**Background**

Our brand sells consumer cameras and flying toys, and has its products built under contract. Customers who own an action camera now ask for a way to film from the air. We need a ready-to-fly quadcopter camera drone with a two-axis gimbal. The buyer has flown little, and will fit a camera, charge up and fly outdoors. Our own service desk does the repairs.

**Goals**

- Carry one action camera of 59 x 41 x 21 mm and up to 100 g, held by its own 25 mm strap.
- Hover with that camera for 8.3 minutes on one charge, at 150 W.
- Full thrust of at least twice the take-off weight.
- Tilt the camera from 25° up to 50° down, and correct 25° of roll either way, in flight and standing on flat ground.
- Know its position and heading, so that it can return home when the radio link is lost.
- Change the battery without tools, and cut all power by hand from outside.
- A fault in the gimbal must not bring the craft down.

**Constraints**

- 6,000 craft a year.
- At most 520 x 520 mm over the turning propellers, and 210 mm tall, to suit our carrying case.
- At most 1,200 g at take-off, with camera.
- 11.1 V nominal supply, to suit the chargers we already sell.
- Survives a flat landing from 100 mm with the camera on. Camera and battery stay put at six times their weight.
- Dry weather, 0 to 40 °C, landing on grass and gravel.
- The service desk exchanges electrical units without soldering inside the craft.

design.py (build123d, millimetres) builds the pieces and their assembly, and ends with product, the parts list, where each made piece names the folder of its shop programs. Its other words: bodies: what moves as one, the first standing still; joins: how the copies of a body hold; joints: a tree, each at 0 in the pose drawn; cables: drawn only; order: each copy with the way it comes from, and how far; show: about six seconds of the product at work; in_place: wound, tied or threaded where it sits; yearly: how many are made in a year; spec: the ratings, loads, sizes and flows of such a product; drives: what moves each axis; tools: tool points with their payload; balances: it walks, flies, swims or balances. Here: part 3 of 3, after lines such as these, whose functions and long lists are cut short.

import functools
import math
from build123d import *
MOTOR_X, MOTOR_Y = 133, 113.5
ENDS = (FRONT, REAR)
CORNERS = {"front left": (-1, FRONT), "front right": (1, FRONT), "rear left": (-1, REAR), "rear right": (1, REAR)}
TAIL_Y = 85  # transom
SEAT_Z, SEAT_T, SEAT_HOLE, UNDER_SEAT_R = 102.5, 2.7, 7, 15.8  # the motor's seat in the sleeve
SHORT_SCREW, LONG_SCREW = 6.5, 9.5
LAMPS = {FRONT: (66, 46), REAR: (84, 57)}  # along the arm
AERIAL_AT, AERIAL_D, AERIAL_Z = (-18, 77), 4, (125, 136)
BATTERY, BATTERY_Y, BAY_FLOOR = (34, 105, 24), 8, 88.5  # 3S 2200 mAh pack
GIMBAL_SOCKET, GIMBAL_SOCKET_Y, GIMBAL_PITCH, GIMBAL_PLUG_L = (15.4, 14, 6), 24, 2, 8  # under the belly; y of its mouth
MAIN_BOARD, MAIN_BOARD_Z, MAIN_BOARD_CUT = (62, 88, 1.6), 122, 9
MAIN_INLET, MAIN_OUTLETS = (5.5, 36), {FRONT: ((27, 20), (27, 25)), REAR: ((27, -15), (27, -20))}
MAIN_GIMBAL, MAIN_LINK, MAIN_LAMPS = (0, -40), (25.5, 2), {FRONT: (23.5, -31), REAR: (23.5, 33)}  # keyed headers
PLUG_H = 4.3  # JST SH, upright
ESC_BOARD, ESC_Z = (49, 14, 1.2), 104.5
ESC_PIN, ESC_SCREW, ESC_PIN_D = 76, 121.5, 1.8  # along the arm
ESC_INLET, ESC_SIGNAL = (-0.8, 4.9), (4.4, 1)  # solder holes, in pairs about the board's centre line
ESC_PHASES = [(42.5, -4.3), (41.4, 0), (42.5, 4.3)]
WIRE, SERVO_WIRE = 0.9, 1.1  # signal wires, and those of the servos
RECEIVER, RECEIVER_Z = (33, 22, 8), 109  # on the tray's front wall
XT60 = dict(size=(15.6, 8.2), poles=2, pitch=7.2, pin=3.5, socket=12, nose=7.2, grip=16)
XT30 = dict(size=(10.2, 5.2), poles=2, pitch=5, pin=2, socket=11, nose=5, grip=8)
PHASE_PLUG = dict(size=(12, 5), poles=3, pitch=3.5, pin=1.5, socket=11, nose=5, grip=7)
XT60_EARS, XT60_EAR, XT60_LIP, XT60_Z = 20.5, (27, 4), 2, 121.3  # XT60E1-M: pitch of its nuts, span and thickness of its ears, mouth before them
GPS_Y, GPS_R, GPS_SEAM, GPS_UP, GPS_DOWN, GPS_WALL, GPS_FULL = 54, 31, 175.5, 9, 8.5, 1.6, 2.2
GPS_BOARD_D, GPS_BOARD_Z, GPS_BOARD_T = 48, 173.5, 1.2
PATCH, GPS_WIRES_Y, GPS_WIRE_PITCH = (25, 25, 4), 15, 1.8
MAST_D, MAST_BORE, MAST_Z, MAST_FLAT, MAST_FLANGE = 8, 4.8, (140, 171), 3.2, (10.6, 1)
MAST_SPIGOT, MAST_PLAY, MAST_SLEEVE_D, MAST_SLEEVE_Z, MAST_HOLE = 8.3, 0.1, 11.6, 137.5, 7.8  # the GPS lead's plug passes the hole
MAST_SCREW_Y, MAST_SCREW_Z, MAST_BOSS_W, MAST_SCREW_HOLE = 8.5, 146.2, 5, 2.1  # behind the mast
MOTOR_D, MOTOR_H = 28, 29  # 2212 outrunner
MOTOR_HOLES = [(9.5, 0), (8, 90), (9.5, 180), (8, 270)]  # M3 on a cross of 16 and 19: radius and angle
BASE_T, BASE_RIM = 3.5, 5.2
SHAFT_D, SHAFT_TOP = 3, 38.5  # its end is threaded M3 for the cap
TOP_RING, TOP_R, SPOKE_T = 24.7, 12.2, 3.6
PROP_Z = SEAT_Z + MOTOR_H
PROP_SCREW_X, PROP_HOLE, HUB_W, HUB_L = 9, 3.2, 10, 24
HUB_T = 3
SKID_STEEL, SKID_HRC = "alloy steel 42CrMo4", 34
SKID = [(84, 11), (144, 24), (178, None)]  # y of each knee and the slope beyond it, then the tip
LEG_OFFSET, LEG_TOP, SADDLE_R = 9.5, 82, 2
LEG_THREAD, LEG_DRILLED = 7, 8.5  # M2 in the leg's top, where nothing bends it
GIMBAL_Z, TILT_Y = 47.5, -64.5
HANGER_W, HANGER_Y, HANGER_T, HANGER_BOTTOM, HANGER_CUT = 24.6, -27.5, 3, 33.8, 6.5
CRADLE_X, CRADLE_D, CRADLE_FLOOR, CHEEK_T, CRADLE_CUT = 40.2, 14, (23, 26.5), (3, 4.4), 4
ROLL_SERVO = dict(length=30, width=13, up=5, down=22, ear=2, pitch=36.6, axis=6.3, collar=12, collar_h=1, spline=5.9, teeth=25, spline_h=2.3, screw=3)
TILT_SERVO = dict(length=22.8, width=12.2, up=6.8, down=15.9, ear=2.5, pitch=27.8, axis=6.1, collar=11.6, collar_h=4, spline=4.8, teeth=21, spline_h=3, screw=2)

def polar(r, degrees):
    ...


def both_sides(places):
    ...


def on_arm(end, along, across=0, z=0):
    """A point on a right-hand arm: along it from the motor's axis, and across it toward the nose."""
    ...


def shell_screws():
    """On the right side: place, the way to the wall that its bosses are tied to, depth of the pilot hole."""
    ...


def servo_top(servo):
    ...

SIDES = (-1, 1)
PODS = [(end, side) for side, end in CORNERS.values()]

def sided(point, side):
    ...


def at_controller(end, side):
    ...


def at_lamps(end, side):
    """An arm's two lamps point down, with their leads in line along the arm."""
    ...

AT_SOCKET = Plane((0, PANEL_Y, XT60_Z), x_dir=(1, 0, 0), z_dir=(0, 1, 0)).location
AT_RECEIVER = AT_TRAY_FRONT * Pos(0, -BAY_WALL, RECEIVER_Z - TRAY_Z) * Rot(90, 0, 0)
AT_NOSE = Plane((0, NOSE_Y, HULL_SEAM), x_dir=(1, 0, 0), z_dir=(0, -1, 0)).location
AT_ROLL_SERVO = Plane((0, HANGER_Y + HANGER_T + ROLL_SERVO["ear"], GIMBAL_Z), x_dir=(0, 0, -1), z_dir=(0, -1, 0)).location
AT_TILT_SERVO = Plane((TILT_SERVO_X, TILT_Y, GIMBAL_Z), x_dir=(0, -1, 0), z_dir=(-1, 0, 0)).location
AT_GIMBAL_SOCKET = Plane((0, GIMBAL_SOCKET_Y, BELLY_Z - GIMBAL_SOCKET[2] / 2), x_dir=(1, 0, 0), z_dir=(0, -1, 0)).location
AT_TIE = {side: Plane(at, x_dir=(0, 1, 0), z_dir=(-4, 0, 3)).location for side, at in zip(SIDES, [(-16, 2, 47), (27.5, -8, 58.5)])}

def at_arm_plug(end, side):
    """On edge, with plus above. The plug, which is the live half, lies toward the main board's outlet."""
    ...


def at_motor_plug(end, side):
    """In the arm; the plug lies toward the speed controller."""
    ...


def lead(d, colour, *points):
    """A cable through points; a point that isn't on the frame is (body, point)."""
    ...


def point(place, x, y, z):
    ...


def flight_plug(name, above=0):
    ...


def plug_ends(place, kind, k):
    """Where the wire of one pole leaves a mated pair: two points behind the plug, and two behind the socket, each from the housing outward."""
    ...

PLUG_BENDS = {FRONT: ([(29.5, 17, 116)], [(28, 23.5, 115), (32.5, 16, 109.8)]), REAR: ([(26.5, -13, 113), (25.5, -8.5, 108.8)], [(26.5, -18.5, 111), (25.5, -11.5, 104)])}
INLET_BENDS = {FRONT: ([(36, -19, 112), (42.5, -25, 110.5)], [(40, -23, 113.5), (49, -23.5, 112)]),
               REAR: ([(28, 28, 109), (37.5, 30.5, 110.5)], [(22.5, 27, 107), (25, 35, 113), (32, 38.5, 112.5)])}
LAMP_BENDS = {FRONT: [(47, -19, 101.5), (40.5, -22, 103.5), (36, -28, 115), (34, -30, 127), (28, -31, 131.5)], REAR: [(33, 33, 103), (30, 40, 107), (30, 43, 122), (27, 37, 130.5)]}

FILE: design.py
def arm_leads(corner):
    """Supply, throttle signal, three phases and the lamps' loop of one arm.
    The controllers and the motors are all alike, so a clockwise rotor has its red and yellow phases crossed at the controller."""
    side, end = CORNERS[corner]
    board, top, leads = at_controller(end, side), ESC_BOARD[2], []
    along = lambda s, t, z: point(board, ESC_SCREW - s, t, z - ESC_Z)
    mirrored = lambda points: [sided(Vector(p), side) for p in points]
    for k, ((x, y), colour, pole) in enumerate(zip(MAIN_OUTLETS[end], ("red", "black"), (1, -1))):
        (live, dead), (first, *rest) = plug_ends(at_arm_plug(end, side), XT30, 1 - k), mirrored(INLET_BENDS[end][pole == side])
        leads.append(lead(2, colour, (side * x, y, MAIN_BOARD_Z), *mirrored(PLUG_BENDS[end][k]), *live[::-1]))
        leads.append(lead(2, colour, *dead, first + Vector(0, 0, 1.5 * pole), *rest, point(board, ESC_INLET[0], pole * ESC_INLET[1], top)))
    header, stop = flight_plug(corner), point(board, ESC_SIGNAL[0], 0, top)
    fanned = (stop - point(board, *ESC_SIGNAL, top)) * 2 / WIRE  # white to the throttle's hole, black to the ground's
    leads += ribbon(("white", "black"), [(end, 0, 0), *[(0, -side, 0)] * 3, fanned],
                    header, header + Vector(side * 7, 0, 1.5), Vector(side * 33, (header.Y + stop.Y) / 2, 126), along(ESC_SCREW + 0.5, 0, 116), stop)
    for k, ((x, y), colour) in enumerate(zip(ESC_PHASES[::SPIN[corner]], ("red", "black", "yellow"))):
        t, s, (live, dead) = (k - 1) * 1.7, ESC_SCREW - x, plug_ends(at_motor_plug(end, side), PHASE_PLUG, k)
        middle = along(61, 0.6 * y, 104) if SPIN[corner] > 0 else along(61, 0, 104 + t)
        leads.append(lead(1.5, colour, along(s, y, ESC_Z + top), along(s - 8, 0.5 * y, ESC_Z + 3.8), middle, *live[::-1]))
        leads.append(lead(1.5, colour, dead[0], along(26, t, 94.4), along(19, t, 95.2), along(16.4, t, 99.5), along(16, t, 104.5), along(13, t, SEAT_Z + BASE_T + 0.9)))
    near, far = ([point(place, x, 0, -4) for x in (-1.27, 1.27)] for place in at_lamps(end, side))
    beside = lambda s, t, z: sided(on_arm(end, s, t, z), side)  # the lamps' wires keep to the side away from the screw's boss
    header = sided(Vector(*MAIN_LAMPS[end], MAIN_BOARD_Z + MAIN_BOARD[2] + PLUG_H), side)
    inward = [[p + Vector(0, 0, lift) for p in (beside(ESC_SCREW - 4, -4.6, 101.5), *mirrored(LAMP_BENDS[end]))] + [header + Vector(end * lift, 0, 0)] for lift in (-0.5, 0.5)]
    leads.append(lead(WIRE, "red", near[0], beside(LAMPS[end][0] + 5, -2.8, near[0].Z + 1), beside(LAMPS[end][0] + 12, -3.6, 100.5), beside(104, -3.4, 101), *inward[0]))
    leads.append(lead(WIRE, "blue", near[1], beside(sum(LAMPS[end]) / 2 + 4, -3.8, near[1].Z - 0.5), far[0]))
    leads.append(lead(WIRE, "black", far[1], beside(LAMPS[end][1] + 6, -4.5, far[1].Z + 0.5), beside(76, -5, 101), beside(100, -4.4, 102), *inward[1]))
    return leads


def servo_lead(side, outside):
    """Three wires side by side, from a servo to its half of the gimbal's plug."""
    ends = [point(AT_GIMBAL_SOCKET, (1.5 * side + k) * GIMBAL_PITCH, 0, GIMBAL_PLUG_L) for k in (-1, 0, 1)]
    return [lead(SERVO_WIRE, colour, *((body, Vector(p) + Vector(across) * SERVO_WIRE * k) for body, p, across in outside), ends[k + 1])
            for k, colour in zip((-1, 0, 1), ("brown", "red", "#c8501e"))]


def through_tie(side, layer, way):
    """One pass of a lead whose spare length is folded and tied."""
    return [("frame", point(AT_TIE[side], 0, layer * SERVO_WIRE, way * along), (0, 1, 0)) for along in (-3, 3)]


# Each point has its body, its place and the way in which the three wires lie side by side.
ROLL_LEAD = [("frame", point(AT_ROLL_SERVO, ROLL_SERVO["axis"], 0, 4 - ROLL_SERVO["down"]), (0, 1, 0)), ("frame", (-5, -3, 37.5), (0, 1, 0)),
             *through_tie(-1, 1, 1), ("frame", (-28, 2, 53.5), (0, 1, 0)), ("frame", (-26, 2, 57.5), (0, 1, 0)), *through_tie(-1, -1, -1),
             ("frame", (-10, 6, 44), (0.3, 0.95, 0)), ("frame", (-15, 11, 48), (0.7, 0.7, 0)), ("frame", (-17.5, 9, 58), (0.7, 0.7, 0)),
             ("frame", (-13, 6, 71), (0.9, 0.4, 0)), ("frame", (-5, 9.5, 78), (1.4, 0, 0))]
TILT_LEAD = [("yoke", point(AT_TILT_SERVO, TILT_SERVO["axis"], 0, 4 - TILT_SERVO["down"]), (0, 0, 1)), ("yoke", (67, -75, 46), (0, 0, 1)),
             ("yoke", (71.5, -69, 44), (0, 0, 1)), ("yoke", (70, -48, 46), (0, 0, 1)), ("yoke", (56, -32, 48), (0, 0.3, 0.95)), ("frame", (38, -14, 49), (0, 0.9, 0.4)),
             *through_tie(1, 1, 1), ("frame", (15, -1, 66), (0, 1, 0)), ("frame", (15.5, -1, 69), (0, 1, 0)), *through_tie(1, 0, -1),
             ("frame", (41, -8, 49), (0, 1, 0)), ("frame", (51.5, -8, 45), (0, 1, 0)), ("frame", (50.5, -8, 49.5), (0, 1, 0)), ("frame", (39, -8, 53), (0, 1, 0)),
             *through_tie(1, -1, 1), ("frame", (17, 1, 72), (0.7, 0.7, 0)), ("frame", (6, 8.5, 78), (1.4, 0, 0))]


def ribbon(colours, across, *points):
    """Thin wires side by side. across: the way from the first wire to the last, or a list with one for each point if the lead twists to meet its pins."""
    ways = across if isinstance(across, list) else [across] * len(points)
    return [lead(WIRE, colour, *(Vector(p) + Vector(way) * WIRE * (k - (len(colours) - 1) / 2) for p, way in zip(points, ways))) for k, colour in enumerate(colours)]


SERVICE_LOOP = [(11, 52, 134.3), (21, 46, 131), (23, 37, 132), (12, 33, 137)]
BATTERY_LOOP = [(71, 91), (TAIL_Y + 1, 90.5), (101, 90.5), (112, 95), (116.5, 106), (112, 116.8)]  # y and z: out under the door, and up to the plug
MAIN_LOOP = [(63, 122.5), (57.5, 127.3), (52, 132), (46, 133.4), (39, 130.6)]  # from the socket to the main board
GIMBAL_LEAD = [(0, 42, 79.5), (0, 44.8, 80.5), (0, 46, 83), (0, 44.8, 85.6), (0, 42, 86.6), (0, 31, 86.6), (4, 15, 86.3), (6, -20, 86.3), (6, -36, 86.3), (6, -47, 87), (6, -57, 93.5),
               (6, -61, 106), (5, -59.5, 120), (3, -51, 130), (0, -43, 132)]  # in by the rear air hole, under the battery and round the receiver


def hull_leads():
    """The GPS lead and the aerial's have slack enough to lift the upper shell off the motors and reach their plugs."""
    leads, main_top = [], MAIN_BOARD_Z + MAIN_BOARD[2]
    for side, colour in zip(SIDES, ("black", "red")):
        x, inlet = side * XT60["pitch"] / 2, side * MAIN_INLET[0]
        leads.append(lead(3.2, colour, (x, BATTERY_Y + BATTERY[1] / 2, 92), *((x, y, z) for y, z in BATTERY_LOOP), point(AT_SOCKET, x, 0, XT60["grip"])))
        leads.append(lead(3.2, colour, point(AT_SOCKET, x, 0, -XT60["socket"] - 4), *((x + (inlet - x) * k / 5, y, z) for k, (y, z) in enumerate(MAIN_LOOP)), (inlet, MAIN_INLET[1], main_top)))
    link, gps, radio, nose = (flight_plug(name) for name in ("link", "gps", "receiver", "lamp"))
    leads += ribbon(("red", "black", "white", "yellow", "blue"), (0, 1, 0), link, link + Vector(4.5, 0, 3), link + Vector(9, 0, -0.5), (*MAIN_LINK, main_top + PLUG_H))
    leads += ribbon(("brown", "red", "orange") * 2, (1, 0, 0), point(AT_GIMBAL_SOCKET, 0, 0, -GIMBAL_SOCKET[1]), *GIMBAL_LEAD, (*MAIN_GIMBAL, main_top + PLUG_H))
    leads += ribbon(("brown", "red", "orange"), [*[(0, 0, 1)] * 6, (0, 0.7, 0.7), (0, 1, 0)], point(AT_RECEIVER, 4 - RECEIVER[0] / 2, 0, RECEIVER[2] / 2),
                    (-20, -52.5, 111), (-23, -48, 121), (-18, -38, 130.5), (-17, -24, 136), (-21, -8, 137), radio + Vector(-2, -2, 3), radio)
    leads += ribbon(("red", "black"), (-1, 0, 0), point(AT_NOSE, 0, 0, -7.4), (-2, -63.5, 115), (-3, -56, 127), (-2, -42, 136), (0, -20, 139), nose)
    for k, colour in enumerate(("red", "black", "white", "yellow", "green", "blue")):
        x, y = polar(WIRE, 60 * k)
        spread = k - 2.5
        leads.append(lead(WIRE, colour, (spread * GPS_WIRE_PITCH, GPS_Y + GPS_WIRES_Y, GPS_BOARD_Z), (spread * 1.2, GPS_Y + 9, GPS_BOARD_Z - 1.6), (x, GPS_Y + 2.8, MAST_Z[1] + 1.3),
                          *((x, GPS_Y + y, z) for z in (MAST_Z[1] - 2, MAST_Z[1] - 5, MAST_Z[0] + 4, MAST_Z[0] - 1)),
                          (x + 3, GPS_Y + y, MAST_SLEEVE_Z - 2.6 + x), *(Vector(p) + Vector(x, x, y) for p in SERVICE_LOOP), (spread, 23, 139.5), gps + Vector(spread, 0, 0)))
    leads.append(lead(1.1, "grey", point(AT_RECEIVER, -12, RECEIVER[1] / 2, RECEIVER[2] / 2), (-15, -50, 125), (-25, -38, 127), (-29, -22, 128), (-28, 20, 128.5), (-18, 46, 127),
                      (-22, 62, 120), (AERIAL_AT[0] - 1.5, AERIAL_AT[1] - 4, 119.5), (*AERIAL_AT, AERIAL_Z[0])))
    return leads


# ================================================================ the product
def copies(name, *numbers):
    return [f"{name}-{k}" for k in numbers]


def each(name, count):
    return copies(name, *range(1, count + 1))


def moulded(folder, finish, material="PC-ABS", **more):
    return {"folder": folder, "material": material, "finish": finish, **more}


def bought(name, finish, material=None, grams=None, **more):
    return {"bought": name, "finish": finish, **({"material": material, "grams": grams} if material else {}), **more}


def tapped(d, pitch, start, stop):
    return {"male": False, "d": d, "pitch": pitch, "from": list(start), "to": list(stop)}


def stator_side(k):
    return [f"Motor base-{k}", f"Motor stator-{k}", f"Motor windings-{k}", *copies("Motor bearing outer ring", 2 * k - 1, 2 * k)]


def rotor_side(k):
    return [f"Motor {name}-{k}" for name in ("shaft", "clip", "can", "magnets", "top")] + copies("Motor bearing inner ring", 2 * k - 1, 2 * k)


def put(names, way=None, travel=20):
    return {"put": names if isinstance(names, list) else [names], **({"from": list(way), "travel": travel} if way else {})}


UP, DOWN, AHEAD, ASTERN, LEFT, RIGHT = (0, 0, 1), (0, 0, -1), (0, -1, 0), (0, 1, 0), (-1, 0, 0), (1, 0, 0)
PROPELLERS = ["Left propeller-1", "Right propeller-1", "Right propeller-2", "Left propeller-2"]
MOTORS = dict(enumerate(CORNERS, 1))
SPIN = {corner: side * end for corner, (side, end) in CORNERS.items()}  # diagonal pairs turn alike
WHITE, BLACK, PALE, ORANGE, BLACK_STEEL = "#f3f3ef plastic", "#2a2a2d plastic", "#d2d0d0 plastic", "#d9821e anodised", "blackened steel"
MOTOR = "brushless outrunner motor 2212, 1100 KV, 11.1 V, 15 A, M3 shaft end, two M3 propeller holes"
ROLL_SERVO_NAME = "hobby servo mini 17 g, 5 V, metal gears, 0.25 N m"
TILT_SERVO_NAME = "hobby servo micro 13 g, 5 V, 21-tooth spline, metal gears, 0.18 N m"
PATCHED = " with nylon locking patch"  # liquid locker crazes PC-ABS
SHORT, LONG = f"TAPPING 2.2x{SHORT_SCREW}", f"TAPPING 2.2x{LONG_SCREW}"


def mated(use, k, place):
    """A plug is pushed into its socket in the hand, and the pair is then laid in the hull."""
    steps = [put(f"{use} socket-{k}"), put(f"{use} plug-{k}", [round(v, 4) for v in Plane(place).z_dir], 10)]
    return {"group": f"{use.lower()} plugs {k}", "steps": steps}, put(f"@{use.lower()} plugs {k}", UP, 30)


def fly(turns, seconds, **cradle):
    return {"move": {**{f"rotor {corner}": 360 * turns * SPIN[corner] for corner in CORNERS}, **cradle}, "seconds": seconds, "steady": True}


product = {
    "name": "Camera quadcopter",
    "yearly": 6000,
    "pieces": {
        "Lower shell": moulded("lower_shell", BLACK),
        "Upper shell": moulded("upper_shell", WHITE, threads=[tapped(2, 0.4, *((0, GPS_Y + y, MAST_SCREW_Z) for y in (MAST_SCREW_Y, MAST_SPIGOT / 2)))]),
        "Battery tray": moulded("battery_tray", BLACK),
        "Battery door": moulded("battery_door", BLACK),
        "Mast": moulded("mast", WHITE),
        "GPS base": moulded("gps_base", WHITE),
        "GPS lid": moulded("gps_lid", WHITE),
        "Cap": moulded("cap", WHITE, "PA6"),
        "Left propeller": moulded("left_propeller", "#38383c plastic", "PA6-GF30"),
        "Right propeller": moulded("right_propeller", "#38383c plastic", "PA6-GF30"),
        "Hanger": moulded("hanger", PALE),
        "Yoke bar": moulded("yoke_bar", PALE),
        "Pivot ear": moulded("pivot_ear", PALE),
        "Servo ear": moulded("servo_ear", PALE),
        "Cradle": moulded("cradle", PALE),
        "Pivot bush": {"folder": "pivot_bush", "material": "acetal (POM)", "finish": WHITE},
        # Each skid is welded, and then hardened and tempered as one, to a yield of 900 MPa. A drop of 100 mm puts 110 N on each leg and 610 MPa in the rod.
        "Skid runner": {"folder": "skid_runner", "material": SKID_STEEL, "finish": "black paint"},
        "Skid leg": {"folder": "skid_leg", "material": SKID_STEEL, "finish": "black paint", "threads": [tapped(2, 0.4, (0, 0, LEG_TOP), (0, 0, LEG_TOP - LEG_THREAD))]},
        "Foam pad": {"folder": "foam_pad", "material": "foam", "finish": "dark grey foam"},
        "Battery pad": {"folder": "battery_pad", "material": "foam", "finish": "dark grey foam"},
        "Side pad": {"folder": "side_pad", "material": "foam", "finish": "dark grey foam"},
        "Barometer pad": {"folder": "barometer_pad", "material": "foam", "finish": "black foam"},

        "Main board": {"folder": "main_board", "material": "FR4", "finish": "green plastic"},
        "Flight board": {"folder": "flight_board", "material": "FR4", "finish": "black plastic"},
        "Speed controller": {"folder": "speed_controller", "material": "FR4", "finish": "green plastic"},
        "GPS board": {"folder": "gps_board", "material": "FR4", "finish": "green plastic"},
        "Motor base": bought(MOTOR, ORANGE, "aluminium", 6.8, threads=[tapped(3, 0.5, (*polar(r, a), 0), (*polar(r, a), BASE_T)) for r, a in MOTOR_HOLES]),
        "Motor stator": bought(MOTOR, "grey steel", "electrical steel", 13.5),
        "Motor windings": bought(MOTOR, "copper", "copper", 8),
        "Motor bearing outer ring": bought(MOTOR, "steel", "bearing steel", 0.6),
        "Motor bearing inner ring": bought(MOTOR, "steel", "bearing steel", 0.25),
        "Motor shaft": bought(MOTOR, "steel", "steel", 2, threads=[{"male": True, "d": SHAFT_D, "pitch": -0.5, "from": [0, 0, SHAFT_TOP], "to": [0, 0, MOTOR_H + HUB_T]}]),
        "Motor clip": bought(MOTOR, BLACK_STEEL, "spring steel", 0.1),
        "Motor can": bought(MOTOR, "black paint", "steel", 11.5),
        "Motor magnets": bought(MOTOR, "nickel", "neodymium", 8.5),
        "Motor top": bought(MOTOR, ORANGE, "aluminium", 4.1, threads=[tapped(3, 0.5, (*at, MOTOR_H), (*at, MOTOR_H - SPOKE_T)) for at in both_sides([(PROP_SCREW_X, 0)])]),
        "Roll servo case": bought(ROLL_SERVO_NAME, "black plastic", "PA6-GF30", 16),
        "Roll servo output": bought(ROLL_SERVO_NAME, "brass", "brass", 1, threads=[tapped(3, 0.5, (0, 0, servo_top(ROLL_SERVO)), (0, 0, servo_top(ROLL_SERVO) - 5))]),
        "Tilt servo case": bought(TILT_SERVO_NAME, "black plastic", "PA6-GF30", 12.7),
        "Tilt servo output": bought(TILT_SERVO_NAME, "brass", "brass", 0.7, threads=[tapped(2, 0.4, (0, 0, servo_top(TILT_SERVO)), (0, 0, servo_top(TILT_SERVO) - 5))]),
        "Roll horn": bought("double horn for a 25-tooth spline", WHITE, "PA6", 0.3),
        "Tilt horn": bought("single horn for a 21-tooth spline", PALE, "PA6", 0.3),
        "Battery": bought("lithium polymer battery pack 3S 11.1 V 2200 mAh 30C, with balance plug and pull tab", "#27407a plastic", "lithium polymer", 180),
        "Battery socket": bought("XT60E1-M panel socket, 60 A", "black plastic", "PA6", 5,
                                 threads=[tapped(2.5, 0.45, (*at, -XT60_LIP), (*at, -XT60_LIP - XT60_EAR[1])) for at in both_sides([(XT60_EARS / 2, 0)])]),
        "Battery plug": bought("XT60H plug with sheath, 60 A", "yellow plastic", "PA6", 4),
        "Arm socket": bought("XT30 cable socket, sleeved, 30 A", "yellow plastic", "PA6", 1),
        "Arm plug": bought("XT30 cable plug, sleeved, 30 A", "yellow plastic", "PA6", 1),
        "Motor socket": bought("keyed motor cable socket, three poles, 3.5 mm pitch, 30 A", "yellow plastic", "PA6", 1),
        "Motor plug": bought("keyed motor cable plug, three poles, 3.5 mm pitch, 30 A", "yellow plastic", "PA6", 1),
        "Gimbal socket": bought("keyed cable socket, six crimped poles, 2 mm pitch, 3 A", "black plastic", "PA6", 0.9),
        "Gimbal plug": bought("keyed and latched cable plug, six crimped poles, 2 mm pitch, 3 A", "black plastic", "PA6", 0.8),
        **{f"{use} tie": bought("cable tie 2.5 x 100, black nylon, 80 N", "black plastic", "PA6", 0.15, flexible=True) for use in ("Lead", "Socket")},
        "Receiver": bought("radio receiver 2.4 GHz, six channels, 5 V 0.2 W", "black plastic", "ABS", 9),
        "Aerial": bought("stub aerial 2.4 GHz in a rigid sleeve", "black plastic", "ABS", 1),
        "Patch aerial": bought("ceramic GPS patch aerial 25 x 25 x 4", "#c9b79c plastic", "ceramic", 9.5),
        "Arm lamp": bought("LED 5", "clear"),
        "Nose lamp": bought("LED 3", "clear"),
        "Lamp bezel": bought("bezel for a 3 mm lamp", "black plastic", "PA6", 0.1),
        "Warning label": bought("round self-adhesive label 25 mm, yellow, printed 'Stop propellers before unplugging'", "yellow plastic", "polycarbonate", 0.1),
        **{f"{use} screw": bought(SHORT, BLACK_STEEL) for use in ("Shell", "Controller", "Tray", "Board", "Hanger")},
        **{f"{use} screw": bought(LONG, BLACK_STEEL) for use in ("Lug", "GPS")},
        "Motor screw": bought("ISO7380 M3x6" + PATCHED, BLACK_STEEL),  # tightened to 0.12 N m, which puts 12 MPa on the seat
        **{f"{use} screw": bought("ISO7380 M3x8" + PATCHED, BLACK_STEEL) for use in ("Propeller", "Yoke", "Pivot")},
        "Socket screw": bought("ISO7380 M2.5x6" + PATCHED, BLACK_STEEL),
        "Leg screw": bought("ISO7045 M2x8" + PATCHED, BLACK_STEEL),
        "Cradle screw": bought("ISO4762 M2x5" + PATCHED, BLACK_STEEL),
        "Mast screw": bought("ISO7045 M2x6" + PATCHED, BLACK_STEEL),
        "Roll servo screw": bought("ISO7045 M2x8", BLACK_STEEL),
        "Pivot insert": bought("INSERT M3x3", "brass"),
        "Roll servo nut": bought("ISO10511 M2", BLACK_STEEL),
        "Horn screw": bought("TAPPING 1.6x5", "nickel"),
        "Tilt servo screw": bought("TAPPING 1.6x8", BLACK_STEEL),
        "Ear screw": bought("ISO7380 M2.5x10", BLACK_STEEL),
        "Ear nut": bought("ISO10511 M2.5", BLACK_STEEL),
    },
    "bodies": {
        "frame": ["Lower shell-1"],
        **{f"rotor {corner}": [*rotor_side(k), PROPELLERS[k - 1], f"Cap-{k}", *copies("Propeller screw", 2 * k - 1, 2 * k)] for k, corner in MOTORS.items()},
        "yoke": ["Roll servo output-1", "Roll horn-1", "Yoke bar-1", "Yoke screw-1", "Pivot ear-1", "Servo ear-1", "Tilt servo case-1",
                 *each("Horn screw", 2), *each("Ear screw", 2), *each("Ear nut", 2), *each("Tilt servo screw", 2)],
        "cradle": ["Cradle-1", "Tilt servo output-1", "Tilt horn-1", "Cradle screw-1", "Pivot insert-1", "Pivot bush-1", "Pivot screw-1"],
    },
    "joins": [
        *[[f"Skid leg-{k}", f"Skid runner-{2 - k % 2}", "weld"] for k in MOTORS],  # TIG fillets, all round
        *[[name, "Lower shell-1", "glue"] for name in [*each("Arm lamp", 8), "Lamp bezel-1"]],
        ["Nose lamp-1", "Lamp bezel-1", "glue"], ["Aerial-1", "Upper shell-1", "glue"], ["GPS base-1", "Mast-1", "glue"],
        ["Warning label-1", "GPS lid-1", "glue"],
        # Double-sided tape, which peels off for a repair; the patch aerial's pin is soldered as well
        ["Foam pad-1", "Main board-1", "glue"], ["Flight board-1", "Foam pad-1", "glue"], ["Receiver-1", "Battery tray-1", "glue"], ["Patch aerial-1", "GPS board-1", "glue"],
        ["Barometer pad-1", "Flight board-1", "glue"], *[[name, "Battery tray-1", "glue"] for name in each("Battery pad", 3) + each("Side pad", 2)],
        # These plugs hold by the spring of their contacts, and come off by hand
        ["Battery plug-1", "Battery socket-1", "press"], *[[f"{use} plug-{k}", f"{use} socket-{k}", "press"] for use in ("Arm", "Motor") for k in MOTORS],
        ["Gimbal plug-1", "Gimbal socket-1", "snap"], ["Socket tie-1", "Gimbal socket-1", "tie"],
        ["Pivot insert-1", "Cradle-1", "press"],  # knurled, and melted in
        ["Battery door-1", "Battery tray-1", "snap"],
    ],
    "joints": [
        *[{"name": f"rotor {corner}", "type": "hinge", "on": "frame", "moves": f"rotor {corner}", "at": [side * MOTOR_X, end * MOTOR_Y, PROP_Z], "axis": UP}
          for corner, (side, end) in CORNERS.items()],
        {"name": "roll", "type": "hinge", "on": "frame", "moves": "yoke", "at": [0, HANGER_Y, GIMBAL_Z], "axis": ASTERN, "range": [-30, 30]},
        {"name": "tilt", "type": "hinge", "on": "yoke", "moves": "cradle", "at": [CRADLE_X, TILT_Y, GIMBAL_Z], "axis": RIGHT, "range": [-30, 60]},
    ],
    # 1100 rpm/V gives 8.7 mN m an ampere: 0.08 N m at 10 A and 0.12 at 15 A. A rotor lifts 2.7 N at 6,100 rpm (0.042 N m: hovering, with a camera),
    # and 6.6 N at 9,600 rpm (0.105 N m, 12.5 A), so full thrust is 2.4 times the weight. A servo is rated at a third of its stall.
    "drives": [
        *[{"joint": f"rotor {corner}", "by": [f"Motor stator-{k}", f"Motor magnets-{k}"], "rated": 0.08, "peak": 0.12, "speed": 60000, "brake": False} for k, corner in MOTORS.items()],
        {"joint": "roll", "by": ["Roll servo case-1", "Roll servo output-1"], "rated": 0.08, "peak": 0.25, "speed": 500, "brake": False},
        {"joint": "tilt", "by": ["Tilt servo case-1", "Tilt servo output-1"], "rated": 0.06, "peak": 0.18, "speed": 600, "brake": False},
    ],
    "tools": [{"on": "Cradle-1", "at": [0, TILT_Y, GIMBAL_Z], "payload_kg": 0.1}],
    "balances": True,
    # Rails
    #   11.1 V, 13.5 A hovering and 60 A in bursts: battery, XT60, 14 AWG to the main board, then a 25 A fuse, 18 AWG and an XT30 to each speed controller
    #   5 V, 2 A, for flying: a 1 A fuse and a step-down converter on the main board; feeds the flight board by the link cable, and through it receiver and GPS
    #   5 V, 3 A, for the gimbal: a 3 A fuse and a converter of its own, so that a shorted servo or lead leaves the flight board running
    #   3.3 V, 0.3 A: regulators on the flight board, the GPS board and each speed controller
    # Loads
    #   motor: the speed controller in its arm, three phase wires through a keyed plug; its throttle comes from the flight board by a twin lead
    #   sense of rotation: red, black and yellow on phases C, B and A turn front left and rear right anticlockwise; on A, B and C, the other two clockwise
    #   rotor position: back-EMF, read by the speed controller; there are no encoders and no brakes
    #   roll and tilt servos: pulses from the flight board, through the link cable, a 1k resistor on the main board and the latched socket under the belly
    #   gyroscope, accelerometer and barometer: on the flight board; GPS and compass: six wires down the mast
    #   receiver: three wires to the flight board, and a coaxial lead to its aerial
    #   arm lamps: two in series on each of four headers of the main board; nose lamp: an output of the flight board
    #   stop: no button; the stick disarms the motors, and after a landing without radio the flight board does;
    #   the XT60, which stands out of the tail with the door shut, cuts everything
    # The battery has no cut-off of its own, which would drop the craft: the flight board reads its voltage and lands at 10.5 V,
    # and it is charged outside, through its balance plug. Air enters by the scoop, and leaves by the pods, the belly's holes and the door.
    # Every lead is soldered to its board or lamp on the bench and ends in a keyed plug, so nothing is soldered in the hull.
    "cables": [*(cable for corner in CORNERS for cable in arm_leads(corner)), *hull_leads(), *servo_lead(-1, ROLL_LEAD), *servo_lead(1, TILT_LEAD)],
    "order": [
        put("Lower shell-1"),
        *[step for k in (1, 2) for step in (
            {"group": f"skid {k}", "steps": [put(f"Skid runner-{k}"), put(copies("Skid leg", k, k + 2), UP)]}, put(f"@skid {k}", DOWN, 30))],
        put(each("Leg screw", 4), UP, 35),
        *[put(stator_side(k) + rotor_side(k), UP, 30) for k in MOTORS],
        put(each("Motor screw", 16), DOWN, 60),
        put(each("Arm lamp", 8), UP, 40), put("Gimbal socket-1", DOWN), {"put": ["Socket tie-1"], "in_place": "tied"},
        put(each("Speed controller", 4), UP), put(each("Controller screw", 4), UP),
        *[step for k in MOTORS for step in mated("Motor", k, at_motor_plug(*PODS[k - 1]))],
        {"group": "tray", "steps": [put("Battery tray-1"), put(each("Battery pad", 3), DOWN), put(each("Side pad", 2), DOWN), put("Receiver-1", AHEAD)]},
        put("@tray", UP, 30), put(each("Tray screw", 4), UP, 30),
        *[step for k in MOTORS for step in mated("Arm", k, at_arm_plug(*PODS[k - 1]))],
        put("Main board-1", UP), put(each("Board screw", 4), UP),
        put("Battery socket-1", UP), put(each("Socket screw", 2), ASTERN),
        put("Foam pad-1", UP), put("Flight board-1", UP), put("Barometer pad-1", UP),
        {"group": "nose lamp", "steps": [put("Lamp bezel-1"), put("Nose lamp-1", ASTERN, 12)]},
        put("@nose lamp", UP),
        # The GPS lead's bare end is drawn up the mast and soldered before the board goes in; its plug then passes down through the shell.
        {"group": "GPS head", "steps": [put("Mast-1"), put("GPS base-1", UP), put("GPS board-1", UP), put("Patch aerial-1", UP), put("GPS lid-1", UP), put(each("GPS screw", 3), DOWN),
                                        put("Warning label-1", UP)]},
        {"group": "top", "steps": [put("Upper shell-1"), put("Aerial-1", UP), put("@GPS head", UP), put("Mast screw-1", ASTERN)]},
        put("@top", UP, 60),
        put(each("Shell screw", 2 * len(shell_screws())), DOWN, 50), put(each("Lug screw", 4), UP),
        {"group": "hanger", "steps": [put("Hanger-1"), put(["Roll servo case-1", "Roll servo output-1"], ASTERN, 45),
                                      put(each("Roll servo screw", 2), AHEAD), put(each("Roll servo nut", 2), ASTERN, 30)]},
        put("@hanger", DOWN), put(each("Hanger screw", 4), DOWN, 30),
        {"group": "cradle", "steps": [put("Cradle-1"), put("Pivot insert-1", LEFT), put("Tilt horn-1", RIGHT)]},
        {"group": "yoke", "steps": [put("Yoke bar-1"), put("Roll horn-1", ASTERN), put(each("Horn screw", 2), ASTERN),
                                    put(["Pivot ear-1", "Servo ear-1"], AHEAD), put(each("Ear screw", 2), AHEAD), put(each("Ear nut", 2), ASTERN),
                                    put("@cradle", AHEAD, 30), put(["Tilt servo case-1", "Tilt servo output-1"], RIGHT), put(each("Tilt servo screw", 2), RIGHT, 30),
                                    put("Cradle screw-1", LEFT),  # its straight 1.5 mm driver passes through the left ear and the empty insert
                                    put("Pivot bush-1", LEFT), put("Pivot screw-1", LEFT)]},
        put("@yoke", AHEAD, 30), put("Yoke screw-1", AHEAD),
        {"put": ["Gimbal plug-1"], "path": [[0, -7, 0], [0, 0, -50]]}, {"put": each("Lead tie", 2), "in_place": "tied"},
        put(PROPELLERS, UP), put(each("Propeller screw", 8), UP), put(each("Cap", 4), UP),
        put("Battery-1", ASTERN, 140),
        put("Battery door-1", ASTERN, 35), put("Battery plug-1", ASTERN),
    ],
    "show": [{"light": True, "seconds": 0.3}, fly(2, 1), fly(6, 1.2, tilt=60), fly(10, 1.2, tilt=20, roll=28), fly(14, 1.4, tilt=-28, roll=-28), fly(18, 1.2, tilt=0, roll=0)],
    # Hovering with a camera takes 150 W, so 85% of the pack's 24.4 Wh lasts 8.3 minutes.
    # The loads are full thrust, the camera and the battery at six times their weight, and a landing from 100 mm.
    "spec": {"grams": 1010, "volts": 11.1, "watts": 150, "run_hours": 0.138,
             "loads": [*({"on": f"Motor base-{k}", "newtons": 7, "way": UP} for k in MOTORS),
                       {"on": "Cradle-1", "newtons": 6, "way": DOWN, "at": [0, TILT_Y, CRADLE_FLOOR[1]]}, {"on": "Battery door-1", "newtons": 11, "way": ASTERN},
                       *({"on": f"Skid runner-{k}", "newtons": 110, "way": UP, "at": [side * MOTOR_X, end * SKID[0][0], 0]} for k, side in enumerate(SIDES, 1) for end in ENDS)]},
}
